People with a spinal injury or muscle disease spend the day seated, which harms bones, skin and circulation and keeps shelves and eye contact out of reach. They need a powered standing wheelchair: one that drives indoors and out, lifts and tilts its seat, lies flat, and stands its user up without a helper's strength. Many have weak trunks, necks and hands. Knees, chest and head must be held while standing, a computer must stay in view, and the front must clear for a transfer without tools.

The chair works in rain, on ramps and over thresholds, and must suit the ISO 7176 tests. It uses the dealers' stock battery, a 12 V 73 Ah gel Group 24 (260 × 166 × 208 mm). It carries a screen with VESA 75 holes and a 13-inch laptop of 320 × 232 × 16 mm.

The maker builds welded medical frames, about 1,000 of this chair a year. Welders are scarce, so time spent setting up joints counts. Special tools must earn their cost at this volume.

| Need | Target or limit |
|---|---|
| User, seated or standing | 136 kg |
| Chair and user on a vehicle lift | at most 400 kg |
| Seat base above floor, lowest | at most 550 mm |
| Seat rise | at least 300 mm |
| Seat angle when standing | at least 70° |
| Tilt back | at least 45° |
| Back to seat, lying | 180° |
| Doorway to pass, wheels at any angle | 850 mm |
| Turn on the spot, seated | within 2.0 m diameter |
| Ground clearance, loaded, at the worst bump | at least 50 mm |
| Speed on the level | at least 9 km/h |
| Range | at least 25 km |
| Short ramp | 10° |
| Parts and assembly | at most €9,000 |

The designer's answer:

**What standing does to the loads**

The user weighs 1,334 N. I allow 63 kg for seat, back, legrest and accessories, and place the user's mass centre 100 mm off the cushion, 240 mm along it from the seat's front hinge. With the seat at 80°, that centre lies about 235 mm ahead of the seat's front hinge. Standing therefore decides the lift and legrest drives, and it can tip the chair forwards.

**Where the wheels go**

1. *Drive wheels in front, swivelling casters behind.* Turning about the front axle, the farthest point is a caster swung outward: 682 + 144 = 826 mm. Rear drive on the same wheelbase would swing the toes at about 1,130 mm, outside the 1,000 mm radius.

2. *Support wheels that come down for standing.* The standing user's weight falls ahead of the drive axle. Moving the axle 240 mm forward would cure that, but the turning radius would grow to about 1,055 mm. Instead, two 100 mm wheels on a cross shaft reach 240 mm ahead of the axle and lift clear for driving. A self-locking 4 kN actuator turns the shaft through 32°. The control board reads the actuator's position sensor. It allows standing only with these wheels down, and locks them there until the user sits.

3. *Four sprung arms.* Each drive wheel sits on a leading arm, pivoted behind it, and each caster on its own arm, with nearly level shock absorbers along the top of the chassis. The arms swing 3° each way, which moves a drive wheel 340 × sin 3° = 18 mm.

**Lift, tilt and standing from two hinges**

4. *One lift arm and one seat hinge.* A single-stage column on the deck would put the seat at 306 + 300 = 606 mm or more, above the 550 mm limit. A 480 mm arm, hinged at the rear, lies flat along the chassis instead. Turning 51°, it raises the seat 356 mm. The seat turns 100° on the arm's nose, so the same two hinges give level lift, 51° of tilt and 80° of standing.

5. *Lift drive.* Standing needs about 1,334 N × 0.67 m + 618 N × 0.55 m = 1,230 N m at the arm's pivot. The actuator's lever is 180 mm there, so it pushes with 6.8 kN; it is rated at 12 kN. It stands in a well between the batteries.

6. *Tilt drive inside the seat frame.* An actuator under the middle of the seat would meet the lowered arm. A gearmotor turns a Tr16 × 4 screw instead. Its nut moves a carriage on two rods, and two links join the carriage to the arm. The thrust is 19 N m × 0.4 × 2π / 4 mm = 12 kN. Tilted back 51°, the seat needs about 660 N m. With the user lying flat on a level seat, it needs about 1,334 N × 0.45 m + 618 N × 0.27 m = 770 N m. The drive gives 885 in both places. Fully standing, it needs about 385 and gets 780. The thread locks itself.

7. *Back and legs.* One 5 kN actuator reclines the back, and another turns the legrest. Raising the back from flat takes about 300 N m; 5 kN on the lever of 92 mm there gives 460. A 4 kN one would give 370, with less than a quarter in hand. Standing on the footplates takes about 1,334 N × 0.175 m = 233 N m at the knee, against 280. A 2.5 kN actuator inside the legrest sets the footplates.

**Keeping the body held while it moves**

8. *Sliding backrest.* The hip hinge is not at the user's hip, so a fixed back would drag on the skin. Two links and a rocker slide the backrest along the back frame as the hip opens.

9. *Armrests* are tied by rods to the lift arm, so they stay near level both seated and standing.

10. *Knee block and chest support* slide in sockets and are held by spring plungers. They pull out without tools. The knee post is square, so one knee alone cannot turn it.

11. *Computer arm.* A small worm gearmotor at the end of the left armrest swings the laptop away. A plunger holds that armrest down, because the arm could otherwise fall back on a tilted user.

**Driving**

12. Each drive wheel has a bought 450 W brushed gearmotor with a spring-applied brake. At 149 rpm, the 356 mm tyre runs at 10 km/h. On 10° the pair must push about 583 + 101 = 684 N, or 61 N m a wheel. The motors give 30 N m continuously and 78 at peak.

**Steel plate where the money goes furthest**

13. The €9,000 aim decides the frame. Cast aluminium would save weight, but it needs a tool for every large piece. The 400 kg limit leaves room for steel, so the frame is laser-cut S235 and S355 plate, mostly 4 to 8 mm. Hubs sit in holes and cross bars in notches, so these locate themselves for welding. Lugs, bulkheads and the lift arm's tube are only butted; they need tabs and slots, which aren't in the model yet. The same aim favours brushed motors.

14. At the cross tube that takes the lift actuator's push, the two 8 mm arm plates are about 96 mm deep. A moment of 850 N m over 24,600 mm³ gives 35 MPa.

**Making**

- Levers, arms, lugs, lids: laser-cut, bent or welded where needed, and powder coated. Pivot seats are reamed, those of the large frames after welding.
- Cross shafts with pinned hubs: 42CrMo4, ground and zinc plated, running in PTFE-lined bushes.
- Rails, backrest slide, clamps, legrest sleeve: 6063 extrusions, sawn and drilled. One die gives the whole section.
- Rim halves and footplates: die-cast, with draft. Whether 4,000 and 2,000 a year pay for their dies, and 1,000 chairs for the covers' moulds, must be worked out.
- Caster arms: sand cast A356, machined at hub and bearing seat.
- Covers: ABS, 3 mm (fenders 2.5 mm), drafted for moulding.
- Cushions: moulded foam with its own skin.
- Bought: motors, actuators, shocks, tyres, casters, batteries, power module, joystick, lamps.

**Cables**

- The two batteries in series feed a 120 A power module behind the rear plate, through a 63 A breaker on the front wall.
- One bus cable climbs inside the lift arm to a control board on the back frame. The joystick connects there.
- The lift and support-wheel leads take the same way, with a loop at each hinge.

**Assembly and service**

1. Weld and coat the chassis; press in bushes; bolt on the suspension pivots.
2. Fit support wheels, lift actuator, batteries, lid and rear plate.
3. Fit power module, suspension arms, shocks, wheels and base covers.
4. Bolt on the lift foot; pin arm, actuator and gas spring.
5. Build the seat frame with its tilt drive on a bench, then pin it to the arm.
6. Add legrest, back, rods and actuators, then rails and cushions.
7. Add headrest, chest support, armrests, computer arm, knee block and belt.

For service, the rear battery comes out backwards after rear cover and rear plate. The front one comes out upwards, with the seat and legrest raised, after top cover and lid. The drive wheels' shock absorbers must be unpinned first, because they hide two of the lid's screws.

**Check against the brief**

- User 136 kg: drives sufficient by the sums above; strength and stability to ISO 7176 to be tested.
- Vehicle lift: met by estimate, 206 + 136 = 342 kg. Even a chair of 230 kg would pass; to be weighed.
- Seat base: met, 495 mm.
- Seat rise: met, 356 mm.
- Standing angle: met, 80°.
- Tilt: met, 51°.
- Lying: met, 180°.
- Doorway: met, 757 mm over casters swung outward, with the computer arm across the lap.
- Turning: met, 1.65 m.
- Ground clearance: not shown. Under the chassis it is about 57 mm with the suspension fully compressed, less what the loaded tyres flatten. That must be measured; beyond 7 mm, the chassis must sit higher. Users with long legs must drive with the legrest raised or the seat lifted, to keep the footplates clear. A footplate that catches can tip the chair, so the control board works out their height from the seat drives' position sensors. It blocks driving until they would clear the ground by 50 mm with the suspension fully compressed.
- Speed: met by motor rating, 10 km/h.
- Range: to be tested. 1,752 Wh allows 70 Wh/km.
- Ramp: torque suffices; grip, and duration at the speed the current limit leaves, to be tested.
- Rain and thresholds: open. The covers have open notches, so the sealing of the electrics must be settled and tested to ISO 7176-9, and step climbing to ISO 7176-10.
- Head and transfer: met as drawn. Wings and a forehead strap hold the head. Once the screen is unplugged, the front clears without tools.
- Battery, screen, laptop: met. The tub is 272 mm wide inside for the 260 mm battery; bracket and cradle match the given sizes.
- Cost: not costed; parts and assembly must be priced before release. Plate frame, shared extrusions and brushed motors serve it.

Weak spots, still open:

- On the 10° ramp the motors take about 95 A, and at full speed that would pass through a 63 A breaker. A trip would strand the user on the slope, so the power module is set to draw at most 55 A from the batteries, at the cost of speed. Climbs must still be short, because 61 N m a wheel is twice what the motors give continuously. If they overheat on a short ramp, larger ones are needed.
- With a user lying flat, the tilt drive has only about a seventh in hand. A stall would leave the user unable to sit up, so the control board raises a lying user's back before the lift or tilt drive runs.
- Legrest and back have their full range only when seated; elsewhere the control board limits them.
- There is no separate stop button. Releasing the joystick, its power key or the breaker stops the chair. The buyer has yet to be asked whether that is enough.
- The wheels have no speed sensors. If the chair drifts on a side slope, they must be added.

The control board's three locks, its limits on legrest and back, and the power module's current limit are settings, which the model below holds only as notes. All of them must be set and tested before a chair is released to a user.

design.py (build123d, millimetres) builds the pieces and their assembly, and ends with product, the parts list, where each made piece names the folder of its shop programs. Its other words: bodies: what moves as one, the first standing still; joins: how the copies of a body hold; joints: a tree, each at 0 in the pose drawn; stops: copies that meet at the end of a range; loops: pins that close a linkage; couples: gears, screws, belts and cables; rolls: how it runs on the floor; springs: their two ends; cables: drawn only; order: each copy with the way it comes from, and how far; show: about six seconds of the product at work; along: threaded on before the wire is fixed; slings: cloth or cord fast to two bodies; carries: the load of its use; yearly: how many are made in a year; spec: the ratings, loads, sizes and flows of such a product; drives: what moves each axis; tools: tool points with their payload. Part 1 of 6:

FILE: design.py
"""Front-wheel-drive standing power wheelchair, drawn standing. x: the user's left, y: rear, z: up; origin on the floor under the drive axle."""
import math
from bisect import bisect
from collections import defaultdict
from contextlib import contextmanager
from functools import cache
from itertools import accumulate

from build123d import *


# ---------------------------------------------------------------- pose and ranges, in degrees and mm
LIFT, LIFT_RANGE = 23, (0, 51)  # lift arm above its lowest place: 356 mm at the seat
TILT, TILT_RANGE = 83, (0, 100)  # seat on the lift arm: 51 back with the arm up, 80 standing with the arm at 20
RECLINE, RECLINE_RANGE = 180, (85, 180)  # between seat and back
KNEE, KNEE_RANGE = 154, (85, 180)  # between seat and legrest
SHANK, SHANK_RANGE = 448, (350, 553)  # from the knee shaft to the footplates
SUPPORT_SWING, SUSPENSION_SWING, FOLD, DEVICE_SWING = 32, 3, 80, 90
ARMREST_PITCH, ARMREST_SET = 8, 6  # nose up; each armrest bolts on this much higher or lower
ARMREST_FLIP = 85  # each armrest swings up past its balance
CRADLE_TILT, SCREEN_TILT, HEAD_NOD, HEAD_NOD_RANGE, HEAD_SWING = 18, 10, 30, (0, 32), (-20, 20)

# ---------------------------------------------------------------- sizes that all joints share
PLATE = 8  # arms, levers and lugs
SHAFT, RUN = 20, 0.05  # main pivots, and the play that comes off a shaft
BUSH_SEAT, BUSH_FLANGE, BUSH_L = 23, 1.5, 11.5
BUSH_END = BUSH_L - BUSH_FLANGE  # from under its flange
LINK_PIN, LINK_SEAT, LINK_GAP = 12, 14, 1.2
JOURNAL, JOURNAL_SEAT, ARM_HUB_L = 25, 28, 56  # suspension pivots, and the knee and support shafts
HUB_D, HEAVY_HUB_D, HUB_L, HUB_PIN, HUB_PIN_AT, HUB_BOSS = 36, 40, 26, 8, 9, 27  # the hubs that pin a lever to a shaft
CROSS_PIN_L = {"Lever hub": 35, "Heavy hub": 40}
WELD_PLAY, TUBE_WALL, TUBE_R, BAR_WALL, SHAFT_CHAMFER, ROD_CHAMFER = 0.2, 3, 4, 2, 1, 0.8
SHAFT_THREAD, STEM_THREAD, END_THREAD = (10, 19), (8, 16), (6, 14)  # size and depth
PIN, EYE, FORK_W, FORK_SLOT = 10, 13, 26, 8.4  # pin, eye radius and fork of every actuator and shock
LUG_W, LUG_H, LONG_LUG_H = 30, 22, 38
PITCH = {3: 0.5, 4: 0.7, 5: 0.8, 6: 1, 8: 1.25, 10: 1.5}
CLEAR = {3: 3.4, 4: 4.5, 5: 5.5, 6: 6.6, 8: 9, 10: 11}
WASHER = {5: (5.3, 10, 1), 6: (6.4, 12, 1.6), 8: (8.4, 16, 1.6), 10: (10.5, 20, 2)}
CLINCH_HOLE = 6.4  # for a self-clinching nut M5, where sheet is too thin for a thread
WALL = 3  # moulded covers
WELL_D = 15  # a screw's well in a cover, at its floor
STANDOFF_L = 60
SADDLE_W, SADDLE_H, SADDLE_L, SADDLE_GAP, SADDLE_SCREWS, BAR_D = 44, 17, 24, 0.8, 30, 20  # the split clamp and its bar
SADDLE_REACH, SADDLE_FLOOR, SADDLE_SINK = SADDLE_H + SADDLE_GAP / 2, 4, 11
END_WASHER, AXLE_WASHER = (11, 34, 3), (8.4, 24, 2)
ROD_D, ROD_END_L, ROD_END_GRIP, BALL_W = 14, 42, 14, 16
SLEEVE_WALL, SLEEVE_COLLAR_D, SLEEVE_COLLAR_L, SLEEVE_COLLAR_SEAT = 2.2, 26, 24, 10  # the mitred tubes in which the chest support's rods slide
PLUNGER_PIN, PLUNGER_TRAVEL, PLUNGER_THREAD, PLUNGER_HOLE = 4, 4, 5, 4.2  # the index plungers of chest support and knee block
LONG_PLUNGER_THREAD, LATCH_HOLE = 13, 5  # the left armrest's plunger; in the wider hole a pin stays free while a socket or stop takes the load
STOP_PIN, STOP_PIN_L, SLOT_PLAY = 4, 50, 0.2

# actuators: pin to pin when closed, stroke, tube, motor, its length, and the side on which it lies
LIFT_ACTUATOR, SUPPORT_ACTUATOR = (292, 155, 40, 60, 110, 0), (148, 25, 30, 36, 50, 180)
RECLINE_ACTUATOR, LEGREST_ACTUATOR, GAS_SPRING = (324, 190, 34, 46, 90, 0), (309, 135, 34, 46, 90, -90), (186, 36)

# ---------------------------------------------------------------- base; points are (y, z)
WHEEL_D, TYRE_W, RIM_D, WHEEL_X = 356, 76, 203, 286
AXLE = (0, WHEEL_D / 2)
RIM_WEB, RIM_HALF_W, RIM_FLANGE_R, HUB_PILOT, WHEEL_BOLT_R, TRIM_SCREW_R, TRIM_H = 5, 32, 112, 40, 34, 62, 28
TRIM_ARM_W = 72
AXLE_D, AXLE_SHOULDER_X, KEY_W, KEY_L = 20, 250, 6, 28
TUB_X, TUB_T, TUB_FRONT, TUB_REAR, TUB_BOTTOM, TUB_TOP = 140, 4, -30, 478, 76, 300
TUB_FLOOR, TUB_INSIDE = TUB_BOTTOM + TUB_T, TUB_X - TUB_T
BULKHEADS = (148, 298)  # the lift actuator's well lies between them
CABLE_HOLES = [(-95, 278), (95, 278)]  # (x, z) in the bulkheads and end walls
GROMMET_BORE, CABLE_HOLE_D, MOTOR_LEAD_AT = 26, 30, (266, 256)
DECK_T, LID_T, FRONT_WALL_T, DOUBLER_T = 6, 3, 6, 8
LID_SCREWS, REAR_SCREWS = [(5, 281), (120, 281)], [(458, 205), (458, 270)]
BATTERY, BATTERY_YS, TERMINAL_X, TERMINAL_Z = (260, 166, 208), (62, 386), 95, 198  # Group 24
MODULE, MODULE_Z, MODULE_SCREWS = (150, 44, 100), 200, [(0, 142), (0, 258)]
REAR_STANDOFFS, FRONT_STANDOFFS = [(-100, 205), (100, 205)], [(-20, 190), (100, 190)]
BREAKER_AT, BREAKER_SCREWS, RELEASE_AT = (25, 250), 64, (100, 240)  # (x, z) on the front wall
SWING_PIVOT, SWING_X, SWING_EYE = (340, 132), 164, (40, 283)
CASTER_PIVOT, CASTER_X, CASTER_EYE = (447, 132), 235, (430, 283)
STUB_FLANGE_D, STUB_FLANGE_T, STUB_PCD, SWING_HUB_D, SWING_HUB_X = 72, 6, 56, 40, 156
SWING_TUBE, SWING_TUBE_Y, SWING_TUBE_Z, VENT_D = 30, (62, 312), 140, 5  # it takes the wheel's twist off the arm
OUTRIGGER, OUTRIGGER_AT, OUTRIGGER_X = 30, (227, 283), 252
TIE_DOWN_AT = (415, 215)
SHOCK_L, SHOCK_TRAVEL, SPRING_D, SPRING_L = 150, 8, 44, 95
DRIVE_SPRING, CASTER_SPRING = dict(wire=8, coils=7, free=110), dict(wire=6, coils=7, free=116)
GEARBOX_X, MOTOR_D, MOTOR_Z, MOTOR_END = 241, 76, 212, 262
GEARBOX_SCREWS = [(-50, 168), (-50, 232), (35, 168), (35, 232)]
STAY_T, STAY_SCREWS, MOTOR_COVER_SCREWS = 3, [(-55, 205), (40, 150), (40, 235)], [(238, 168), (290, 186)]
FENDER_SPAN, FENDER_TURN, FENDER_EDGE_R, FENDER_SCREW_R, FENDER_SCREW_ANGLES, FENDER_LEAN = 106, 2, 178, 186, (-32, 0, 32), 3
LAMP_AT, LAMP_D, LAMP_L, LAMP_SCREWS = (256, -172, 381), 42, 85, [(-146, 348), (-135, 348)]
MOTOR_COVER_X, MOTOR_COVER_H = 260, 47
CASTER_D, CASTER_W, CASTER_Y, CASTER_TRAIL, CASTER_AXLE_D = 203, 62, 640, 42, 15
CASTER_ARM_W, CASTER_ARM_BOTTOM, CASTER_ARM_TOP, FORK_TOP, FORK_LEG = 44, 241, 292, 230, 33.5
STEM_COLLAR = 19.3  # under the bearings of all four forks
STEM_SEAT = STEM_COLLAR + WELD_PLAY
BEARING, BEARING_ZS = (15, 32, 9), (243, 274)  # 6002
SUPPORT_SHAFT, SUPPORT_HUB_X, SUPPORT_CRANK_Y = (-90, 112), 150, -140  # behind the heels
SUPPORT_STEM, SUPPORT_ARM_T = (305, -262), 12
SUPPORT_D, SUPPORT_W, SUPPORT_TRAIL, SUPPORT_FORK_TOP, SUPPORT_FORK_T, SUPPORT_FORK_GAP = 100, 30, 22, 108, 5, 36
SUPPORT_CROWN = 34
SOCKET_D, SOCKET_Z = 34, (111, 157)
SUPPORT_LEVER, SUPPORT_ACTUATOR_X, SUPPORT_LUG_Z = (40, 12), -70, 273
RIM_COVER_Z, TOP_COVER_Z, TOP_COVER_H, OPENING_X, OPENING_Y, RIM_COVER_FRONT = 283, 309, 38, 104, 475, 250
DECK_SCREWS, LID_TOP_SCREWS = [(s * 128, y) for s in (-1, 1) for y in (330, 450)], [(-124, 70), (124, 70)]
REAR_COVER_Y, REAR_LAMP, REAR_LAMP_AT, REAR_LAMP_FLOOR = 486, (76, 16, 16), (56, 256), 80
FRONT_COVER_H = 62

# ---------------------------------------------------------------- lift arm; points are from its pivot, with the arm down
LIFT_PIVOT, ARM_NOSE, ARM_X = (435, 352), (-478, 42), 74
ARM_TUBE, ARM_TUBE_AT, ARM_HUMP, ARM_BELLY = 30, (-227, 43), (-300, 52, 28), (-363, -18, 16)
LIFT_EYE = (ARM_TUBE_AT[0] + ARM_TUBE / 2 + LUG_H, ARM_TUBE_AT[1])
LIFT_BASE = (205, 105)
GAS_X, GAS_Y = 38, 395
FOOT_X, FOOT_Y, FOOT_SCREWS = 72, (378, 472), [(s * 22, y) for s in (-1, 1) for y in (395, 456)]
TILT_EAR, TILT_LINK_L = (119, -28), 251  # the ear is measured from the nose
LEVEL_TIP = (122, 46)  # the lever on the nose shaft that keeps the armrests level

# ---------------------------------------------------------------- seat; points are from the arm's nose, with the seat level
SPINE_X, SEAT_TOP, KNEE_AT, HIP_AT = 102, 98, (-85, 80), (430, 150)
CROSS_BAR, CROSS_BAR_YS, RAIL_X = (40, 15), (20, 290), 229
RAIL, RAIL_L, BAG_SCREW_YS, THIGH_SCREW_YS = (22, 44), 420, (337, 357), (215, 245)
THIGH_AT, THIGH_PAD, THIGH_BRACKET_T, BELT_AT, BELT_W, WEBBING_T = (262, 234), (150, 100, 30), 5, (190, 256), 46, 2
SEAT_PLATE_Y, SEAT_PLATE_T, SEAT_SCREW_X = (-55, 396), 3, 175
CUSHION_X, CUSHION_Y, CUSHION_H = 240, (-60, 398), 80
SCREW_Z, GUIDE_X, GUIDE_YS, GUIDE_T, GUIDE_SCREW_ZS = 62, 43, (90, 394), 12, (70, 88)
REAR_GUIDE_T, REAR_GUIDE_H = 20, 50  # the rear guide plate takes the lead screw's thrust
GUIDE_END, GUIDE_SCREW_YS = GUIDE_YS[1] + REAR_GUIDE_T, (GUIDE_YS[0] + GUIDE_T / 2, GUIDE_YS[1] + REAR_GUIDE_T / 2)
CARRIAGE, LEAD_D, LEAD, NUT_D, NUT_SCREW_X = (164, 45, 35), 16, 4, 25, 19
CARRIAGE_SINK = 10  # the shoulders of the links' screws sit this deep in the carriage
TILT_MOTOR_SCREWS, TILT_MOTOR_DROP = [(-22, 86), (22, 86)], 54
THRUST_D, THRUST_H, THRUST_WASHER = 26, 5.75, 1  # needle thrust bearing AXK 1226 between an AS and an LS washer
RECLINE_X, RECLINE_TIP = 138, (95, -85)
LEG_X, LEG_TIP = -211, (60, -66)

# ---------------------------------------------------------------- back and armrests; points are from the hip shaft, with the back upright
HINGE_X, ARMREST_AT = 134, (90, 255)
LEVER_X = HINGE_X + BUSH_END + 0.5
ROD_X = LEVER_X + HUB_L + BALL_W / 2
CRANK_TIP, LINK_RADII, CRANK_ANGLE, ARMREST_LEVER_ANGLE = (82, -78), (40, 80), -36, -24
PAN_Y, PAN_T, PAN_Z, PAN_NECK = 52, 6, (50, 295), (110, 200)
SLIDE_W, SLIDE_T, SLIDE_Z, SLIDE_RIB_X, SLIDE_GAP = 180, 20, (75, 550), 81, 1  # the backrest slides on two T-blocks
BLOCK_X, BLOCK_Z, BLOCK_SCREW_ZS, BLOCK_FLOOR, T_SLOT, T_PLAY = 56, (140, 290), (160, 215, 270), 10, (30, 16, 5, 16), 0.2  # T_SLOT: head, neck, and their depths from the pan
BLOCK_SLEEVE = (6.2, 9, BLOCK_FLOOR)  # it takes the screw's force off the plastic
SHEAR_EAR, ROCKER_RADII, ROCKER_BEND, SHEAR_LINK_L, SLIDE_PIN = (25, -48), (50, 45), 200, 270, (43, 385)  # its linkage; the ear is on the seat
SHELL_SCREW_ZS, HEADREST_SCREW_ZS = (190, 400), (500, 536)
SHELL_DEPTH, SHELL_DRAFT, SHELL_EDGE, BACK_FOAM = 40, 45, 30, 14  # the foam's middle stands this far out of the shell
SHELL_OUTLINE = [(0, 170, 125), (125, 235, 85), (146, 490, 58), (-146, 490, 58), (-125, 235, 85)]
BOARD, BOARD_Z, BOARD_HOLES, BOARD_POST = (160, 110, 1.6), 137, (150, 100), 8
PLUG_X = dict(zip(("joystick", "bus", "lift", "support", "footplate", "legrest", "tilt", "recline", "device"), range(-64, 65, 16)))
AMPS = {"lift": 8, "support": 6, "footplate": 3, "legrest": 6, "tilt": 8, "recline": 6, "device": 2}  # each drive's greatest current
PLUG_PEG, BUS_PEGS = 4.6, (-2.36, 2.34)  # from the board's edge, and from the middle of the eight-way plug: Micro-Fit 3.0 headers
BACK_COVER_X, BACK_COVER_H, BACK_COVER_SCREWS = 92, 56, [(-30, 215), (30, 215)]

# ---------------------------------------------------------------- headrest; the pad's points are from the block's pivot
POST, POST_Z, POST_SPACER_L, HEAD_PIVOT_Z, HEAD_BLOCK_AT = (44, 16), (485, 700), 24, 688, (22, 790)
HEAD_BLOCK, HEAD_LINK_T, HEAD_STOP_R = (-22, 8, 50), 4, 14  # the block's front, rear and height
HEAD_THREADS, PIVOT_SHOULDER = {1: (8, 14), -1: (6, 14)}, HEAD_LINK_T + 0.2  # the headrest's two joints: a socket screw clamps the left link, the right one turns on shoulder screws
HEAD_WASHER = (8.4, 18, 2)  # DIN 6796, pressed flat: it keeps the clamp's force as the paint settles
HEAD_PAD, HEAD_PLATE_T, HEAD_BAR, HEAD_BAR_Z, HEAD_STRAP_W, HEAD_STRAP_X = (156, 170, 50), 4, (320, 30), -114, 25, 144
WING_X, WING_ANGLE, WING_L, WING_H, WING_T, WING_PAD, WING_SCREWS = 90, 84, 128, 120, 3, (76, 150, 32), [(60, -36), (60, 36)]
WING_Z, WING_PAD_AT, WING_SHELL, WING_SHELL_AT, WING_SHELL_SCREWS = -16, 96, (88, 116, 18), 62, [(-16, 0), (12, -30), (12, 30)]
PAD_PLATE, PAD_SCREW_X = (130, 70, 6), 30

# ---------------------------------------------------------------- chest support: as drawn, 225 between its pad and the back cushion
HOOP_X, HOOP_D, HOOP_R, HOOP_SLOPE, HOOP_REACH, HOOP_DROP, CHEST_REAR_Z, HOOP_PLATE_T = 262, 15, 36, 25, 394, 104, 574, 6
DEPTH_SLEEVE_L, ELBOW_SLEEVE_L, CROSS_SLEEVE_L, CHEST_BAR_L, CHEST_BAR_WALL, CHEST_STUB = 122, 24, 60, 340, 2.4, (140, 250)
CHEST_SETTINGS, CHEST_OUT = range(-30, 46, 15), 500  # for chests 197 to 267 deep; pulled further, it comes out
CHEST_PAD = (240, 110, 30)
SCREEN, SCREEN_X, SCREEN_ABOVE, VESA, SCREEN_BRACKET_T = (200, 305, 12), -96, 24, 75, 8

# ---------------------------------------------------------------- armrests; points are from each bar's rear bolt
ARM_BRACKET_X, ARM_BOLT, ARM_BOLT_YS, ARM_HINGE_GAP = 198, (-144, -28), (0, -80, -280), 6  # ARM_BOLT is from the armrest shaft
ARM_HINGE, ARM_STOP_R, ARM_STOP_ANGLE, ARM_STOP_L, BELT_STUD = (-35, -38), 38, -75, 22, (-72, -44)
ARM_STOP_SHANK, ARM_STOP_HEAD, ARM_LATCH_ANGLE = 16, 19, -125
ARM_BAR, ARM_BAR_Y, ARM_PAD_X, ARM_PAD_SCREWS, ARM_PLATE_T = (60, 25), (35, -300), 300, (15, -95), 3
PADDLE_SET, PADDLE_Y, PADDLE_SCREWS, PADDLE_LIFTS = 28, -168, (-215, -260), {1: 16, -1: 6}  # each paddle bolts on this much to the left or to the right
JOYSTICK_X, JOYSTICK_DROP, JOYSTICK_SCREWS, JOYSTICK_BAR_T = -256, 68, (-330, -365), 8
JOYSTICK_CLAMP_YS, JOYSTICK_TUBE_Y = (-125, -170), (-100, -213)
SWING_LINK_L, SWING_LINK_W, SWING_LINK_PIN, SWING_LINK_WASHER, SWING_PIN_AT, SWING_PIN_GAP, JOYSTICK_SWING = 110, 21.8, 8, 1.2, (-305, -222), 44, (-35, 85)  # outward from straight ahead

# ---------------------------------------------------------------- device arm
BEAM, BEAM_X, BEAM_Y, BEAM_Z, BEAM_SCREWS, BEAM_SPACER_D, DEVICE_Y = (40, 50, 3), 330, (40, -487), -13, (-450, -475), 14, -522
DEVICE_SHAFT, DEVICE_POST_D, DEVICE_POST_TOP, DEVICE_TUBE_D, DEVICE_TUBE_WALL = 20, 30, 230, 40, 4.8
FLANGE_D, FLANGE_Z, FLANGE_T, FLANGE_PCD, POST_FOOT_D, POST_FOOT_H = 62, -11, 8, 52, 40, 48
COLLAR_Z, COLLAR_H, COLLAR_SCREWS, COLLAR_EAR, COLLAR_SINK, COLLAR_D = 152, 20, 50, 9, 9.5, 62
DEVICE_TOP, DEVICE_R, DEVICE_REACH, CLAMP_AT, CLAMP_D, CLAMP_T = 410, 80, 222, 252, 52, 44
STUB_D, STUB_L, STUB_SPIGOT, STUB_WASHER = 22, 72, 40, (22.2, 32, 2)
DISC_D, DISC_T, DISC_AT, DISC_SCREW_R, CLAMP_SCREWS = 104, 6, (0, -12), 43, [(0, -18), (0, 18)]
HANGER, HANGER_T, HANGER_SCREWS, LEVEL_Z = (124, -98, 36), 5, [(-46, -54), (46, -54)], -76
CRADLE_X, CRADLE_T, CRADLE_Z, CRADLE_LIP, PEG_X, PEG_D = -40, 3, (-28, -304), 28, 122, 16
LAPTOP, STRAP_Z = (320, 232, 16), -205

# ---------------------------------------------------------------- legrest; points are from the knee shaft, or from the footplates' top
LEG_TUBE, LEG_Y, LEG_TUBE_Z, LEG_PIN_Z, SLIDE_PLAY = (50, 40, 2.5), -48, (-308, 20), 4, 0.4
SLEEVE, SLEEVE_Z = (62, 58), (-16, 320)
FOOT_AXLE_Z, FOOT_STOP, FOOT_ARM_X, FOOT_FLANGE_Z = 30, 27, 33, -20
FOOT_HUB_D, FOOT_HUB_L = 32, 15  # each footplate hangs on one bush
FOOTPLATE_X, FOOTPLATE_T, FOOTPLATE_SCREWS = 116, 4, [(s * 22, y) for s in (-1, 1) for y in (-112, -160)]
FOOT_STRAP, FOOT_STRAP_LEAN = (46, -122), 30  # its screws, from the footplate's middle line
CALF_X, CALF_Z, CALF_PAD, CALF_SCREWS, CALF_T = 112, 262, (140, 100, 28), (235, 290), 4
KNEE_BAR_AT, KNEE_BAR_L, KNEE_TUBE, KNEE_CLAMP_X, KNEE_POST_BOTTOM = (-266, 441), 412, 30, 128, 85
POST_SOCKET, POST_SOCKET_Z, POST_SCREW_ZS, KNEE_SETTINGS, KNEE_OUT = (44, 33), (262, 320), (274, 308), range(-80, 61, 20), 260
KNEE_POST = (20, 20, TUBE_WALL)  # square, so that one knee alone cannot turn the block
KNEE_POST_Y = LEG_Y - SLEEVE[1] / 2 - SADDLE_REACH
KNEE_TUBE_Y = (KNEE_BAR_AT[0] - 19, KNEE_POST_Y + 15)
KNEE_SHELL_T, KNEE_FOAM_T, KNEE_FOAM_RIM, KNEE_BEND_R, SHELL_BOSS_T, KNEE_PLATE_T = 3, 18, 8, 45, 8, 12
SPEAKER_Y, SPEAKER_D, SPEAKER_H, SPEAKER_FOOT = -190, 105, 184, 12

THROUGH = 1000
LOW, HIGH = (Align.CENTER, Align.CENTER, Align.MIN), (Align.CENTER, Align.CENTER, Align.MAX)
FRONT = Plane(origin=(0, 0, 0), x_dir=(1, 0, 0), z_dir=(0, -1, 0))  # x, z; looks forward
REAR = Plane(origin=(0, 0, 0), x_dir=(-1, 0, 0), z_dir=(0, 1, 0))
SIDES = ((1, "Left"), (-1, "Right"))


# ================================================================ geometry
def spun(point, angle):
    c, s = math.cos(math.radians(angle)), math.sin(math.radians(angle))
    return point[0] * c - point[1] * s, point[0] * s + point[1] * c


def plus(a, b, times=1):
    return a[0] + times * b[0], a[1] + times * b[1]


def heading(a, b):
    return math.degrees(math.atan2(b[1] - a[1], b[0] - a[0]))


def meet(a, ra, b, rb):
    """Where the circles about a and b cross, on the left of the way from a to b."""
    d = math.dist(a, b)
    along = (ra**2 - rb**2 + d**2) / (2 * d)
    return plus(a, spun((along, math.sqrt(ra**2 - along**2)), heading(a, b)))


def tangent(a, b):
    """The ends of a belt's straight run from circle a to circle b."""
    angle = heading(a, b) - 90 + math.degrees(math.asin((a[2] - b[2]) / math.dist(a[:2], b[:2])))
    return [plus(c, spun((c[2], 0), angle)) for c in (a, b)]


def beside(path, gap):
    """The path that runs gap to the left of the given one."""
    ways = [heading(a, b) for a, b in zip(path, path[1:])]
    return [plus(p, spun((0, gap / math.cos(math.radians((b - a) / 2))), (a + b) / 2)) for p, a, b in zip(path, ways[:1] + ways, ways + ways[-1:])]


def belt(circles, inset=0.0):
    """The face inside a belt laid anticlockwise round circles (x, y, r); it passes inside of those with a negative r."""
    circles = [(x, y, r - inset) for x, y, r in circles]
    turns = [heading(a, b) - 90 + math.degrees(math.asin((a[2] - b[2]) / math.dist(a[:2], b[:2]))) for a, b in zip(circles, circles[1:] + circles[:1])]
    on = lambda circle, angle: plus(circle, spun((circle[2], 0), angle))
    edges = []
    for k, circle in enumerate(circles):
        start, end, way = turns[k - 1], turns[k], math.copysign(1, circle[2])
        middle = start + way * (way * (end - start) % 360) / 2
        edges.append(Edge.make_three_point_arc(on(circle, start), on(circle, middle), on(circle, end)))
        edges.append(Edge.make_line(on(circle, end), on(circles[(k + 1) % len(circles)], end)))
    return Face(Wire(edges))


def cornered(corners):
    """A polygon through corners (x, y) or (x, y, radius)."""
    stops = []
    for k, corner in enumerate(corners):
        here, before, after = (Vector(*p[:2]) for p in (corner, corners[k - 1], corners[(k + 1) % len(corners)]))
        if len(corner) == 2 or not corner[2]:
            stops.append([here])
            continue
        u, v = (before - here).normalized(), (after - here).normalized()
        half, r = math.acos(u.dot(v)) / 2, corner[2]
        stops.append([here + u * r / math.tan(half), here + (u + v).normalized() * (r / math.sin(half) - r), here + v * r / math.tan(half)])
    edges = []
    for stop, following in zip(stops, stops[1:] + stops[:1]):
        if len(stop) == 3:
            edges.append(Edge.make_three_point_arc(*stop))
        if (stop[-1] - following[0]).length > 1e-6:
            edges.append(Edge.make_line(stop[-1], following[0]))
    face = Face(Wire(edges))
    return face if face.normal_at().Z > 0 else -face


def oblong(x0, x1, y0, y1, r=0):
    return cornered([(x0, y0, r), (x1, y0, r), (x1, y1, r), (x0, y1, r)])


def pads(x0, x1, y0, y1, r):
    """The corner circles of a rounded rectangle."""
    return [(x0 + r, y0 + r, r), (x1 - r, y0 + r, r), (x1 - r, y1 - r, r), (x0 + r, y1 - r, r)]


def both(half):
    """A symmetric outline from its half at +x."""
    return half + [(-p[0], *p[1:]) for p in reversed(half) if p[0]]


def strip(path, t, r):
    """The section of a sheet t thick that lies on the left of path, bent at the inner radius r."""
    near, far = [], []
    for k, point in enumerate(path):
        arrives = heading(path[k - 1], point) if k else heading(point, path[1])
        turn = (heading(point, path[k + 1]) - arrives + 180) % 360 - 180 if 0 < k < len(path) - 1 else 0
        inner = point[2] if len(point) > 2 else r
        near.append((*point[:2], turn and inner + t * (turn > 0)))
        far.append((*plus(point, spun((0, t / math.cos(math.radians(turn / 2))), arrives + turn / 2)), turn and inner + t * (turn < 0)))
    return cornered(near + far[::-1])


def cup(circles, height, draft, edge, inset=0.0):
    """A drafted body on z = 0 with a rounded top edge; with inset, the room that a wall of that thickness leaves."""
    slope, below = math.tan(math.radians(draft)), bool(inset)
    base = belt(circles, inset / math.cos(math.radians(draft)) - below * slope).moved(Pos(0, 0, -below))
    solid = Solid.extrude_taper(base, Vector(0, 0, height - inset + below), draft)
    return solid.fillet(edge - inset, solid.edges().group_by(Axis.Z)[-1]) if edge > inset else solid


def section(x, y0, y1, z0, z1, n, mid, slope, side):
    """The outline across X at x: y0 to y1 wide at height mid, z0 to z1 high. n: 2 an ellipse, 6 nearly square. Both halves lean in by slope."""
    y, half, edges = (y0 + y1) / 2, (y1 - y0) / 2, []
    for high, power in zip((z1 - mid, z0 - mid), n):
        if abs(high) < 1e-6:
            edges.append(Edge.make_line((x, y1, mid), (x, y0, mid)))
            continue
        lean = min(slope * abs(high), 0.6 * half)
        turns = [k * math.pi / 400 for k in range(401)]
        rise = [abs(math.sin(t)) ** (2 / power) if 0 < k < 400 else 0 for k, t in enumerate(turns)]
        fine = [Vector(x, y + (half - lean * r) * math.copysign(abs(math.cos(t)) ** (2 / power), math.cos(t)), mid + high * r) for t, r in zip(turns, rise)]
        run = [0, *accumulate((b - a).length for a, b in zip(fine, fine[1:]))]
        spots = [(bisect(run, s := run[-1] * k / 12) - 1, s) for k in range(1, 12)]
        points = [fine[0], *(fine[i] + (fine[i + 1] - fine[i]) * ((s - run[i]) / (run[i + 1] - run[i])) for i, s in spots), fine[-1]]
        ways = [Vector(0, -lean, way * high).normalized() * (run[-1] / 12) for way in (1, -1)]
        edges.append(Edge.make_spline(points, ways, parameters=list(range(13)), scale=False))
    return Wire([edges[side < 0], Edge.make_line((x, y0, mid), (x, y1, mid))] if side else edges)


def rounded(s, depth, how):
    """Rows that close the end s over depth: a "dome", a barrel about "y" or "z", or "flat" with an edge of that radius."""
    x, y0, y1, z0, z1, n, mid = s
    y, out = (y0 + y1) / 2, []
    for f in (0.12, 0.2, 0.3, 0.4, 0.5, 0.6, 0.7, 0.8, 0.87, 0.93, 0.97, 0.99, 1):
        fy, fz = {"dome": (f, f), "y": (1, f), "z": (f, 1 - (1 - f) ** 4 * 1.3), "flat": (1, 1)}[how]
        edge = abs(depth) * (1 - f) * (how == "flat")
        out.append((x + depth * (1 - math.sqrt(1 - f * f)), y + (y0 - y) * fy + edge, y + (y1 - y) * fy - edge, mid + (z0 - mid) * fz + edge, mid + (z1 - mid) * fz - edge, n, mid))
    return out


def even(rows):
    """Rows at even steps, on curves that pass through the given ones and never overshoot them."""
    flat = [(*r[:5], *(r[5] if isinstance(r[5], tuple) else (r[5], r[5])), r[6]) for r in rows]
    steps = [math.hypot(b[0] - a[0], max(abs(v - u) for u, v in zip(a[1:5], b[1:5]))) for a, b in zip(flat, flat[1:])]
    rates = [[(v - u) / h for u, v in zip(a, b)] for a, b, h in zip(flat, flat[1:], steps)]
    slopes = [rates[0], *([2 * p * q / (p + q) if p * q > 0 else 0 for p, q in zip(a, b)] for a, b in zip(rates, rates[1:])), rates[-1]]
    out, count = [], min(max(round(sum(steps) / 15), 20), 40)
    for i in range(count):
        s, k = i * sum(steps) / (count - 1), 0
        while k < len(steps) - 1 and s > steps[k]:
            s, k = s - steps[k], k + 1
        t, h = s / steps[k], steps[k]
        r = [(1 + 2 * t) * (1 - t) ** 2 * a + t * (1 - t) ** 2 * h * p + t * t * (3 - 2 * t) * b + t * t * (t - 1) * h * q for a, b, p, q in zip(flat[k], flat[k + 1], slopes[k], slopes[k + 1])]
        out.append((*r[:5], (r[5], r[6]), r[7]))
    return out


def laid(rows, wall, start, end):
    rows = [(*r[:5], r[5] if len(r) > 5 else 2.5, r[6] if len(r) > 6 else (r[3] + r[4]) / 2) for r in rows]
    if wall:
        slope = lambda k, i: (rows[min(k + 1, len(rows) - 1)][i] - rows[max(k - 1, 0)][i]) / (rows[min(k + 1, len(rows) - 1)][0] - rows[max(k - 1, 0)][0])
        rows = [(r[0], *(r[i] + wall * math.hypot(1, slope(k, i)) * (1 if i % 2 else -1) for i in range(1, 5)), *r[5:]) for k, r in enumerate(rows)]
    for way, how in ((1, start), (-1, end)):
        first, rest = (rows[0], rows[1:]) if way > 0 else (rows[-1], rows[-2::-1])
        first = (first[0] + way * (wall if how else -bool(wall)), *first[1:])
        rows = ((rounded(first, way * max(how[0] - wall, 1), how[1]) if how else [first]) + rest)[::way]
    return even(rows)


def body(rows, wall=0.0, start=None, end=None, side=0, draft=1.5, at=Plane.XY, lean=0):
    """A smooth solid along X through rows (x, y0, y1, z0, z1, n, mid). With wall: the room inside. With side: only what lies above or below mid. The sections lean about y."""
    rows = [(*r[:6], r[6] - side * bool(wall)) for r in laid(rows, wall, start, end)]
    near = [(rows[max(k - 1, 0)], rows[min(k + 1, len(rows) - 1)]) for k in range(len(rows))]
    steep = [min(math.hypot(1, max(abs(b[1] - a[1]), abs(b[2] - a[2])) / (b[0] - a[0])), 4) for a, b in near]
    return Solid.make_loft([at.location * Pos(r[0], 0, r[6]) * Rot(0, lean, 0) * Pos(-r[0], 0, -r[6]) * section(*r, math.tan(math.radians(draft)) * s, side) for r, s in zip(rows, steep)])


# ================================================================ features, used inside a BuildPart
def holes(d, spots, plane=Plane.XY, depth=THROUGH):
    with Locations([plane.location * Pos(*spot) for spot in spots]):
        Hole(d / 2, depth)


def tapped(m, depth, spots, plane):
    """Blind threads, drilled three pitches deeper."""
    holes(m, spots, plane, depth)
    holes(round(m - PITCH[m], 1), spots, plane, depth + 3 * PITCH[m])


def turned(profile, mode=Mode.ADD, at=Plane.XY):
    """A body turned about the z of at, from its profile (r, z)."""
    revolve(at.location * Plane.XZ.location * cornered(profile), Axis(at.origin, at.z_dir), mode=mode)


def ring(bore, d, length, edge=0.5, stock=0.0):
    """The profile of a sleeve with its four edges broken; stock is left in the bore."""
    a, b, lead = bore / 2 - stock, d / 2, edge + stock
    return [(a + lead, 0), (b - edge, 0), (b, edge), (b, length - edge), (b - edge, length), (a + lead, length), (a, length - lead), (a, lead)]


def prism(face, plane, start, end, mode=Mode.ADD):
    """The face, laid on plane and extruded from start to end along its normal."""
    extrude(plane.offset(start).location * face, end - start, dir=plane.z_dir, mode=mode)


def disc(x, y, r):
    return Face(Wire([Edge.make_circle(r, Plane((x, y, 0)))]))


def slot(a, b, width):
    return belt([(*a, width / 2), (*b, width / 2)])


def arc_slot(centre, radius, start, span, d):
    """The way of a stop pin of diameter d that turns about centre from the angle start."""
    with BuildSketch(mode=Mode.PRIVATE) as way:
        with BuildLine(mode=Mode.PRIVATE):
            arc = CenterArc(centre, radius, start, span)
        SlotArc(arc, d + SLOT_PLAY)
    face = way.sketch.face()
    return face if face.normal_at().Z > 0 else -face


def webbing(stations, width, steps=3):
    """A band through stations (point, the way across it), which twists as it goes."""
    path = Edge.make_spline([point for point, _ in stations])
    marks = [0, *(path.param_at_point(point) for point, _ in stations[1:-1]), 1]
    ways, sections = [Vector(across).normalized() for _, across in stations], []
    for i in range(steps * (len(stations) - 1) + 1):
        k = min(i // steps, len(stations) - 2)
        share = i / steps - k
        at, across = marks[k] + share * (marks[k + 1] - marks[k]), ways[k] + (ways[k + 1] - ways[k]) * share
        frame = Plane(path @ at, x_dir=across - (path % at) * (path % at).dot(across), z_dir=path % at)
        sections.append(frame.location * oblong(-width / 2, width / 2, -WEBBING_T / 2, WEBBING_T / 2).outer_wire())
    return Solid.make_loft(sections)


def well(outline, floor, top):
    """A drafted well down to floor, as (its wall, its hollow)."""
    spread = lambda z, inset: Solid.extrude_taper(belt(outline, inset - (top - z) * math.tan(math.radians(2))).moved(Pos(0, 0, top)), Vector(0, 0, z - top), 2)
    return spread(floor - WALL, -WALL), spread(floor, 0)


def round_well(x, y, floor, top, flat_top=False):
    """In a flat top, its mouth is rounded inside and outside."""
    def spread(z, r, skin, foot, mouth):
        rim = r + (skin - z) * math.tan(math.radians(2))
        ends = [(rim, skin, mouth), (rim + mouth + 1, skin), (rim + mouth + 1, top + 1)] if flat_top else [(rim, skin), (rim, top + 1)]
        return Solid.revolve(Pos(x, y) * Plane.XZ.location * cornered([(0, z), (r, z, foot), *ends, (0, top + 1)]), 360, Axis((x, y, 0), (0, 0, 1)))
    return spread(floor - WALL, WELL_D / 2 + WALL, top - WALL, 0, WALL / 2), spread(floor, WELL_D / 2, top, WALL / 2, 1.5 * WALL)


def hollow(outer, room, wells=(), cuts=()):
    """A shell: the room is taken out of outer, round the walls of its wells, and then the wells and the cuts."""
    add(outer)
    add(room.cut(*(wall for wall, _ in wells)) if wells else room, mode=Mode.SUBTRACT)
    for cutter in [*(inside for _, inside in wells), *cuts]:
        add(cutter, mode=Mode.SUBTRACT)


def blended(skin, cutters, r):
    """What the cutters leave of a curved skin, with their mouths rounded."""
    for cutter in cutters:
        rest, shells = (skin - cutter).solid(), (skin.shell(), cutter.shell())
        skin = rest.fillet(r, [edge for edge in rest.edges() if (edge @ 0.5).Z > 1 and all(shell.distance_to(edge @ 0.5) < 0.01 for shell in shells)])
    return skin


def pin(d, x, y, z0, z1):
    return Solid.make_cylinder(d / 2, z1 - z0, Plane((x, y, z0)))


def runs_of(path, t, r):
    """Each straight run of a strip on the left of path, as (its plane, from, to, the turn after it, that turn's axis)."""
    ways = [heading(a, b) for a, b in zip(path, path[1:])]
    turns = [0, *((b - a + 180) % 360 - 180 for a, b in zip(ways, ways[1:])), 0]
    backs = [(r + t * (turn > 0)) * math.tan(math.radians(abs(turn) / 2)) for turn in turns]
    for k, way in enumerate(ways):
        end, turn = math.dist(path[k], path[k + 1]) - backs[k + 1], turns[k + 1]
        centre = plus(path[k], spun((end, r + t if turn > 0 else -r), way))
        yield Plane((*path[k], 0), x_dir=(*spun((1, 0), way), 0), z_dir=(*spun((0, -1), way), 0)), backs[k], end, abs(turn), Axis((*centre, 0), (0, 0, turn or 1))


def cut_across(leg, along):
    return Plane(leg.origin + leg.x_dir * along, x_dir=-leg.z_dir, z_dir=leg.x_dir).location


def folded(path, spans, t, r, corner=0):
    """A bent strip that stands along z on the left of path; spans gives its (bottom, top) at each corner and end."""
    for k, (leg, start, end, turn, axis) in enumerate(runs_of(path, t, r)):
        first, last = corner * (k == 0), corner * (not turn)
        prism(cornered([(start, spans[k][0], first), (end, spans[k + 1][0], last), (end, spans[k + 1][1], last), (start, spans[k][1], first)]), leg, -t, 0)
        if turn:
            revolve(cut_across(leg, end) * oblong(0, t, *spans[k + 1]), axis, turn)


# ================================================================ standard parts
KEY_SIZE = {3: 2, 4: 2.5, 5: 3, 6: 4, 8: 5, 10: 6}


@cache
def make_button_screw(m, length):
    """ISO 7380."""
    r, k = {3: 2.85, 4: 3.8, 5: 4.75, 6: 5.25, 8: 7, 10: 8.75}[m], 0.55 * m
    with BuildPart() as screw:
        turned([(0, -length), (m / 2 - 0.5, -length), (m / 2, 0.5 - length), (m / 2, 0), (r, 0), (r, 0.25 * k), (0.75 * r, 0.75 * k), (0.45 * r, k), (0, k)])
        with BuildSketch(Plane.XY.offset(k)):
            RegularPolygon(KEY_SIZE[m] / 2, 6, major_radius=False)
        extrude(amount=-0.6 * k, mode=Mode.SUBTRACT)
    return screw.part


@cache
def make_cap_screw(m, length):
    """ISO 4762."""
    r, key = {5: (4.25, 4), 6: (5, 5), 8: (6.5, 6)}[m]
    with BuildPart() as screw:
        turned([(0, -length), (m / 2 - 0.6, -length), (m / 2, 0.6 - length), (m / 2, 0), (r, 0), (r, 0.9 * m), (r - 0.1 * m, m), (0, m)])
        with BuildSketch(Plane.XY.offset(m)):
            RegularPolygon(key / 2, 6, major_radius=False)
        extrude(amount=-0.55 * m, mode=Mode.SUBTRACT)
    return screw.part


SHOULDER_L, SHOULDER_THREAD = 10, 16
SHOULDER_SCREW = {12: (10, SHOULDER_THREAD, 18, 8), 8: (6, 11, 13, 5.5)}  # thread and its length, head and its height


@cache
def make_shoulder_screw(d=LINK_PIN, length=SHOULDER_L):
    """ISO 7379; the shoulder seats on z = 0."""
    r, (m, tip, head, height) = (d - RUN) / 2, SHOULDER_SCREW[d]
    with BuildPart() as screw:
        turned([(0, -tip), (m / 2 - 0.8, -tip), (m / 2, 0.8 - tip), (m / 2, 0), (r, 0), (r, length), (head / 2, length), (head / 2, length + height - 0.7), (head / 2 - 0.7, length + height), (0, length + height)])
        with BuildSketch(Plane.XY.offset(length + height)):
            RegularPolygon(d / 4, 6, major_radius=False)
        extrude(amount=-0.6 * height, mode=Mode.SUBTRACT)
    return screw.part


DISC_SPRING_H = SHOULDER_L - SWING_LINK_WASHER - PLATE


@cache
def make_disc_spring():
    """DIN 2093 B 16, as fitted; free, it is 1.05 high."""
    with BuildPart() as spring:
        turned([(8, 0), (8, 0.6), (4.6, DISC_SPRING_H), (4.1, DISC_SPRING_H), (4.1, DISC_SPRING_H - 0.6), (7.5, 0)])
    return spring.part


@cache
def make_index_plunger(length=PLUNGER_THREAD):
    """Its hexagon seats on z = 0."""
    a, low = PLUNGER_PIN / 2 + RUN, 1 - length
    with BuildPart() as case:
        with BuildSketch():
            RegularPolygon(5, 6, major_radius=False)
        extrude(amount=4)
        Cylinder(4, length, align=HIGH)
        turned([(0, -length), (a, -length), (a, low), (3, low), (3, low + 1 + PLUNGER_TRAVEL), (a, low + 1 + PLUNGER_TRAVEL), (a, 4), (0, 4)], Mode.SUBTRACT)
    return case.part


@cache
def make_index_plunger_pin(length=PLUNGER_THREAD):
    """With its knob; the spring inside holds it out, as drawn."""
    r, low, tip = PLUNGER_PIN / 2, 1 - length, -length - PLUNGER_TRAVEL
    with BuildPart() as plunger:
        turned([(0, tip), (r - 0.4, tip), (r, tip + 0.4), (r, low), (2.9, low), (2.9, low + 1), (r, low + 1), (r, 4.3), (5.5, 4.3), (5.5, 8, 2), (9, 11, 1.5), (8.5, 16, 3), (0, 16.5)])
    return plunger.part


@cache
def make_set_screw(m, length):
    """ISO 4026; its tip lies on z = -length."""
    with BuildPart() as screw:
        turned([(0, -length), (0.4 * m, -length), (m / 2, 0.1 * m - length), (m / 2, 0), (0, 0)])
        with BuildSketch():
            RegularPolygon(m / 4, 6, major_radius=False)
        extrude(amount=-m / 2, mode=Mode.SUBTRACT)
    return screw.part


@cache
def make_nut(m, flats, height, collar=0.0):
    with BuildPart() as nut:
        with BuildSketch():
            RegularPolygon(flats / 2, 6, major_radius=False)
        extrude(amount=height)
        if collar:
            Cylinder(0.46 * flats, height + collar, align=LOW)
        Hole(m / 2)
    return nut.part


@cache
def make_sleeve(bore, d, length):
    """Washers, spacers and bearing rings."""
    with BuildPart() as sleeve:
        Cylinder(d / 2, length, align=LOW)
        Hole(bore / 2)
    return sleeve.part


@cache
def make_bush(bore, seat, length, flange):
    """PTFE-lined, ISO 3547; the flange seats on z = 0."""
    wall = (seat - bore) / 2
    with BuildPart() as bush:
        turned([(bore / 2, wall - length), (seat / 2 - 0.25, wall - length), (seat / 2, wall - length + 0.7), (seat / 2, 0), (flange / 2, 0), (flange / 2, wall), (bore / 2 + 0.6, wall), (bore / 2, wall - 0.6)])
    return bush.part


@cache
def make_spring_pin(d, length):
    """ISO 8748, as it sits in its hole; free, it is 0.25 to 0.8 larger."""
    with BuildPart() as coiled:
        turned(ring(d / 2, d, length, 0.6))
    return coiled.part


@cache
def make_clinch_nut():
    """M5; its shank goes into the sheet under z = 0."""
    with BuildPart() as nut:
        turned([(2.5, -0.9), (CLINCH_HOLE / 2, -0.9), (CLINCH_HOLE / 2, 0), (4.35, 0), (4.35, 2), (2.5, 2)])
    return nut.part


PIN_PLAY, CLIP_T, CLIP_GROOVE = 0.3, 1, 9.6


@cache
def make_eye_pin():
    """A headed pin with a groove for DIN 471; the head seats on z = 0."""
    r, groove = (PIN - RUN) / 2, -FORK_W - PIN_PLAY
    with BuildPart() as eye_pin:
        turned([(0, 3), (7, 3), (7.5, 2.5), (7.5, 0), (r, 0), (r, groove), (CLIP_GROOVE / 2, groove), (CLIP_GROOVE / 2, groove - 1.1), (r, groove - 1.1), (r, groove - 2.6), (r - 0.8, groove - 3.4), (0, groove - 3.4)])
    return eye_pin.part


@cache
def make_circlip():
    with BuildPart() as clip:
        with BuildSketch():
            with Locations((0, 0.35)):
                Circle(CLIP_GROOVE / 2 + 1.45)
            with Locations((-3, -5.6), (3, -5.6)):
                Circle(1.8)
                Circle(0.7, mode=Mode.SUBTRACT)
            Circle(CLIP_GROOVE / 2, mode=Mode.SUBTRACT)
            Rectangle(2.6, PIN, align=(Align.CENTER, Align.MAX), mode=Mode.SUBTRACT)
        extrude(amount=CLIP_T)
    return clip.part


@cache
def make_standoff(m, flats, length, stud):
    with BuildPart() as standoff:
        with BuildSketch():
            RegularPolygon(flats / 2, 6, major_radius=False)
        extrude(amount=length)
        Cylinder(m / 2, stud, align=HIGH)
        holes(m, [(0, 0)], Plane.XY.offset(length), min(15, length - 1.5))
    return standoff.part


@cache
def make_key():
    """DIN 6885 A, 6 x 6."""
    with BuildPart() as key:
        extrude(slot((0, (KEY_W - KEY_L) / 2), (0, (KEY_L - KEY_W) / 2), KEY_W), KEY_W)
    return key.part


@cache
def make_rod_end():
    """Male M8; the ball's bore runs along x and the shank along z."""
    with BuildPart() as end:
        prism(belt([(0, 0, 11), (0, 13, 4.5)]), Plane.YZ, -4.5, 4.5)
        turned([(0, 12), (4, 12), (4, ROD_END_L - 0.8), (3.2, ROD_END_L), (0, ROD_END_L)])
        Sphere(8, mode=Mode.SUBTRACT)
    return end.part


@cache
def make_rod_end_ball():
    with BuildPart() as ball:
        Sphere(8 - RUN, rotation=(0, 90, 0))
        Cylinder(5.75, BALL_W, rotation=(0, 90, 0))
        holes(8.1, [(0, 0)], Plane.YZ)
    return ball.part


CAP_GRIP = 0.4  # soft plugs are this much tight
CAP_FIT = 0.975  # a push-on cap's bore, as a share of what it sits on


@cache
def make_grommet(panel):
    """For a panel of this thickness, which lies on z = 0."""
    a, b = GROMMET_BORE / 2, CABLE_HOLE_D / 2
    with BuildPart() as grommet:
        turned([(a, -1.5, 1), (b + 0.4, -1.5), (b + 0.8, 0), (b, 0), (b, panel), (b + 2, panel), (b + 2, panel + 1.5, 1), (a, panel + 1.5, 1)])
    return grommet.part


@cache
def make_plug(bore, head, height):
    d = bore + CAP_GRIP
    with BuildPart() as plug:
        turned([(0, height), (head / 2, height, min(height - 0.5, head / 2 - 1)), (head / 2, 0), (d / 2, 0), (d / 2, -3), (d / 2 - 0.5, -4), (d / 2 - 2, -4), (d / 2 - 2, 0.5), (0, 0.5)])
    return plug.part

@cache
def make_end_cap(d, height):
    bore = d * CAP_FIT
    with BuildPart() as cap:
        turned([(0, height), (d / 2 + 1.5, height, 2), (d / 2 + 1.5, -5), (bore / 2, -5), (bore / 2, height - 2), (0, height - 2)])
    return cap.part


@cache
def make_tube_cap(w, h, wall):
    with BuildPart() as cap:
        extrude(oblong(-w / 2, w / 2, -h / 2, h / 2, 4), 3)
        a, b = (w + CAP_GRIP) / 2 - wall, (h + CAP_GRIP) / 2 - wall
        extrude(oblong(-a, a, -b, b, 2), -2)
        Hole(4)  # a lead may leave here
    return cap.part


# ================================================================ actuators, shocks and the gas spring: the pin lies along x and the rod points along z
NECK, LONG_NECK, PISTON = 22, 44, 6


def fork(way, neck=NECK):
    """A slotted eye about the origin, with its neck toward way along z."""
    prism(cornered([(-EYE, way * (neck - 1)), (-EYE, -way * EYE, EYE), (EYE, -way * EYE, EYE), (EYE, way * (neck - 1))]), Plane.YZ, -FORK_W / 2, FORK_W / 2)
    prism(oblong(-2 * EYE, 2 * EYE, 5 - neck, neck - 5), Plane.YZ, -FORK_SLOT / 2, FORK_SLOT / 2, Mode.SUBTRACT)
    holes(PIN, [(0, 0)], Plane.YZ)


def barrel(mouth, stroke, rod):
    """The bore in which a rod's piston stops at both ends."""
    top, a, b = mouth - PISTON, rod / 2 + RUN, rod / 2 + 2 + RUN
    turned([(0, mouth), (a, mouth), (a, top), (b, top), (b, top - PISTON - stroke), (0, top - PISTON - stroke)], Mode.SUBTRACT)


def piston(length, rod, start=NECK - 2):
    turned([(0, -start), (rod / 2, -start), (rod / 2, PISTON - length), (rod / 2 + 2, PISTON - length), (rod / 2 + 2, -length), (0, -length)])


@cache
def make_actuator(closed, stroke, tube, motor, can, toward):
    """Eye, gear case, tube and motor; toward: where the motor lies, in degrees from x."""
    mouth, aside = closed - LONG_NECK - 2, spun(((tube + motor) / 2 + 3, 0), toward)
    with BuildPart() as housing:
        fork(1)
        add(cup([(0, 0, tube / 2 + 2), (*aside, motor / 2 + 2)], 38, 1, 6).moved(Pos(0, 0, NECK + 36) * Rot(0, 0, 2 * toward) * Rot(180, 0, 0)))
        turned([(0, NECK + 30), (tube / 2, NECK + 30), (tube / 2, mouth - 3), (tube / 2 - 2, mouth), (0, mouth)])
        turned([(0, 0), (motor / 2, 0), (motor / 2, can, 10), (0, can)], at=Plane((*aside, NECK + 30)))
        barrel(mouth, stroke, tube - 12)
    return housing.part


@cache
def make_actuator_rod(stroke, d, neck=LONG_NECK):
    with BuildPart() as rod:
        fork(-1, neck)
        piston(neck + 2 + 2 * PISTON + stroke, d, neck - 2)
    return rod.part


SPRING_SEAT, SHOCK_MOUTH = 28, 100


@cache
def make_shock():
    with BuildPart() as shock:
        fork(1)
        turned([(0, NECK - 2), (15, NECK - 2), (15, NECK), (SPRING_D / 2 + 1, NECK), (SPRING_D / 2 + 1, SPRING_SEAT), (13, SPRING_SEAT), (13, SHOCK_MOUTH, 2), (0, SHOCK_MOUTH)])
        with PolarLocations(SPRING_D / 2 + 2, 8):  # grip notches of the adjusting ring
            Cylinder(3, 2 * SPRING_SEAT, align=LOW, mode=Mode.SUBTRACT)
        barrel(SHOCK_MOUTH, 2 * SHOCK_TRAVEL, 10)
    return shock.part


@cache
def make_shock_rod():
    seat = SPRING_SEAT + SPRING_L - SHOCK_L
    with BuildPart() as rod:
        fork(-1)
        turned([(0, 2 - NECK), (15, 2 - NECK), (SPRING_D / 2, seat + 3), (SPRING_D / 2, seat), (13, seat), (13, seat - 4), (0, seat - 4)])
        piston(SHOCK_L - SHOCK_MOUTH + 2 * PISTON + SHOCK_TRAVEL, 10)
    return rod.part


@cache
def make_shock_spring(wire, coils, free):
    """As fitted."""
    with BuildPart() as spring:
        with BuildLine():
            coil = Helix((SPRING_L - wire) / (coils + 1), SPRING_L - wire, (SPRING_D - wire) / 2, center=(0, 0, wire / 2))
        with BuildSketch(Plane(coil @ 0, z_dir=coil % 0)):
            Circle(wire / 2)
        sweep(is_frenet=True)
    return spring.part


@cache
def make_gas_spring(closed, stroke):
    with BuildPart() as tube:
        fork(1)
        turned([(0, NECK - 2), (11, NECK - 2), (11, closed - NECK - 2, 2), (0, closed - NECK - 2)])
        barrel(closed - NECK - 2, stroke, 10)
    return tube.part


LEG_STROKE = SHANK_RANGE[1] - SHANK_RANGE[0]
LEG_CLOSED, LEG_INSIDE = SHANK_RANGE[0] + LEG_PIN_Z - FOOT_AXLE_Z, LEG_TUBE[0] - 2 * LEG_TUBE[2] - 1


@cache
def make_footplate_actuator():
    """In line: motor, gears and screw lie in one tube."""
    with BuildPart() as housing:
        prism(disc(0, 0, 11), Plane.YZ, -LEG_INSIDE / 2, LEG_INSIDE / 2)
        turned([(0, 6), (10, 6), (16, 14), (16, LEG_CLOSED - NECK - 2), (0, LEG_CLOSED - NECK - 2)])
        holes(PIN, [(0, 0)], Plane.YZ)
        barrel(LEG_CLOSED - NECK - 2, LEG_STROKE, 20)
    return housing.part


@cache
def make_footplate_actuator_rod():
    with BuildPart() as rod:
        prism(disc(0, 0, 16), Plane.YZ, -LEG_INSIDE / 2, LEG_INSIDE / 2)
        piston(NECK + 2 + 2 * PISTON + LEG_STROKE, 20, 12)
        holes(SHAFT, [(0, 0)], Plane.YZ)
    return rod.part


# ================================================================ bought units of the base
@cache
def make_battery():
    """Group 24; the terminals are recessed and tapped M6."""
    w, d, h = BATTERY
    with BuildPart() as battery:
        extrude(oblong(-w / 2, w / 2, -d / 2, d / 2, 6), TERMINAL_Z - 10)
        extrude(oblong(-60, 60, -d / 2 + 4, d / 2 - 4, 6), h)
        chamfer(battery.edges().group_by(Axis.Z)[0], 2)
        with Locations((-TERMINAL_X, 0), (TERMINAL_X, 0)):
            Cylinder(9, TERMINAL_Z - 4, align=LOW)
    return battery.part


@cache
def make_power_module():
    """Its back lies on z = 0; the sockets look up along y."""
    w, d, h = MODULE
    with BuildPart() as module:
        add(cup(pads(-w / 2, w / 2, -h / 2, h / 2, 14), d, 4, 8))
        extrude(oblong(-16, 16, -h / 2 - 16, h / 2 + 16, 6), 4)
        holes(CLEAR[5], [(x, z - MODULE_Z) for x, z in MODULE_SCREWS])
        for x in (-55, -27, 27, 55):  # left motor, battery, bus and right motor sockets
            prism(oblong(x - 11, x + 11, 10, 28, 2), FRONT, -h / 2 - 5, 8 - h / 2)
        with Locations((0, 0, d)):
            with GridLocations(12, 0, 10, 1):  # cooling fins
                Box(5, h - 34, 8, mode=Mode.SUBTRACT)
    return module.part


@cache
def make_breaker():
    with BuildPart() as breaker:
        extrude(oblong(-20, 20, -24, 24, 3), 52)
        extrude(oblong(-10, 10, -BREAKER_SCREWS / 2 - 7, BREAKER_SCREWS / 2 + 7, 4), 4)
        extrude(oblong(-9, 9, -2, 8, 2), 72)  # toggle
        holes(CLEAR[5], [(0, s * BREAKER_SCREWS / 2) for s in (-1, 1)])
    return breaker.part


@cache
def make_release_lever():
    with BuildPart() as lever:
        extrude(oblong(-9, 9, -22, 22, 4), 4)
        prism(belt([(0, 22, 7), (0, 8, 7), (68, 28, 4)]), Plane.YZ, -4, 4)
        prism(belt([(66, 29, 9), (80, 32, 10)]), Plane.YZ, -9, 9)
        holes(CLEAR[5], [(0, -15)])
    return lever.part


@cache
def make_rear_lamp():
    w, h, d = REAR_LAMP
    with BuildPart() as lamp:
        add(cup(pads(-w / 2, w / 2, -h / 2, h / 2, 7), d, 2, 4))
        holes(5, [(0, 0)], depth=9)
    return lamp.part


def flank(s, a, b):
    """The span from a to b on the side s, low end first."""
    return (a, b) if s > 0 else (-b, -a)


@cache
def make_gearmotor(s):
    """Gear case, motor and brake of one drive wheel, in the chair's frame."""
    inner, middle = SWING_X + PLATE, (SWING_X + PLATE + GEARBOX_X) / 2
    axis = Plane((s * (GEARBOX_X - MOTOR_D / 2 - 0.5), 0, MOTOR_Z), z_dir=(0, 1, 0))
    with BuildPart() as case:
        prism(cornered([(-80, 165, 6), (-50, 135, 10), (56, 135, 10), (56, 255, 10), (-80, 255, 12)]), Plane.YZ, *flank(s, inner, GEARBOX_X))
        prism(oblong(*flank(s, middle - 17, middle + 22), 178, 238, 3), FRONT, 78, 81.5)  # rating plate boss
        r = MOTOR_D / 2
        turned([(0, 50), (r - 8, 50), (r - 8, 72), (r, 72), (r, 208), (r - 2, 208), (r - 2, 212), (r - 1, 212), (r - 1, MOTOR_END, 10), (0, MOTOR_END)], at=axis)
        holes(25 + RUN, [AXLE], Plane.YZ.offset(s * GEARBOX_X), 58)
        holes(34 + RUN, [AXLE], Plane.YZ.offset(s * middle), 6.1)
        holes(8, GEARBOX_SCREWS, Plane.YZ.offset(s * inner), 16)
        holes(6, STAY_SCREWS, Plane.YZ.offset(s * GEARBOX_X), 13)
    return case.part


AXLE_END = WHEEL_X + RIM_WEB - 1


@cache
def make_drive_axle():
    """The gearmotor's output shaft, along z from the chair's middle."""
    middle = (SWING_X + PLATE + GEARBOX_X) / 2
    with BuildPart() as axle:
        turned([(0, GEARBOX_X - 56), (12.5, GEARBOX_X - 56), (12.5, middle - 6), (17, middle - 6), (17, middle + 6), (12.5, middle + 6), (12.5, AXLE_SHOULDER_X),
                (AXLE_D / 2 - 0.01, AXLE_SHOULDER_X), (AXLE_D / 2 - 0.01, AXLE_END - 1), (AXLE_D / 2 - 1, AXLE_END), (0, AXLE_END)])
        prism(slot((0, AXLE_SHOULDER_X + 7), (0, AXLE_SHOULDER_X + 1 + KEY_L), KEY_W), Plane.YZ, AXLE_D / 2 - 3.5, AXLE_D, Mode.SUBTRACT)
        holes(10, [(0, 0)], Plane.XY.offset(AXLE_END), 21)
    return axle.part


TREAD_BLOCKS = 44


@cache
def make_drive_tyre():
    """3.00-8, block tread."""
    r, w, bead = WHEEL_D / 2, TYRE_W / 2, RIM_HALF_W - 4
    half = [(RIM_D / 2, bead), (RIM_FLANGE_R + 0.5, bead), (124, w, 12), (158, w, 25), (r - 5, 27, 12), (r - 1.5, 16), (r - 5, 15.5), (r - 5, 12.5), (r - 1, 12), (r, 2), (r - 4, 1.5)]
    with BuildPart() as tyre:
        turned(half + [(p[0], -p[1], *p[2:]) for p in reversed(half)])
        for lean, low, high, offset in ((1, 14, w, 0), (-1, 14, w, 0.5), (1, 0.5, 13.5, 0.5), (-1, 0.5, 13.5, 0)):
            floor = [(r - 4.5, low), (r - 4.5, min(high, 19))] + ([(r - 16, high)] if high > 19 else [])
            gap = Solid.extrude((FRONT.location * cornered([(x, lean * z) for x, z in floor + [(r + 3, high), (r + 3, low)]])).moved(Pos(0, -3, 0)), Vector(0, 6, 0))
            with PolarLocations(0, TREAD_BLOCKS, offset * 360 / TREAD_BLOCKS):
                add(gap, mode=Mode.SUBTRACT)
    return tyre.part


CASTER_RIM_R, CASTER_HUB_W = 58, 66
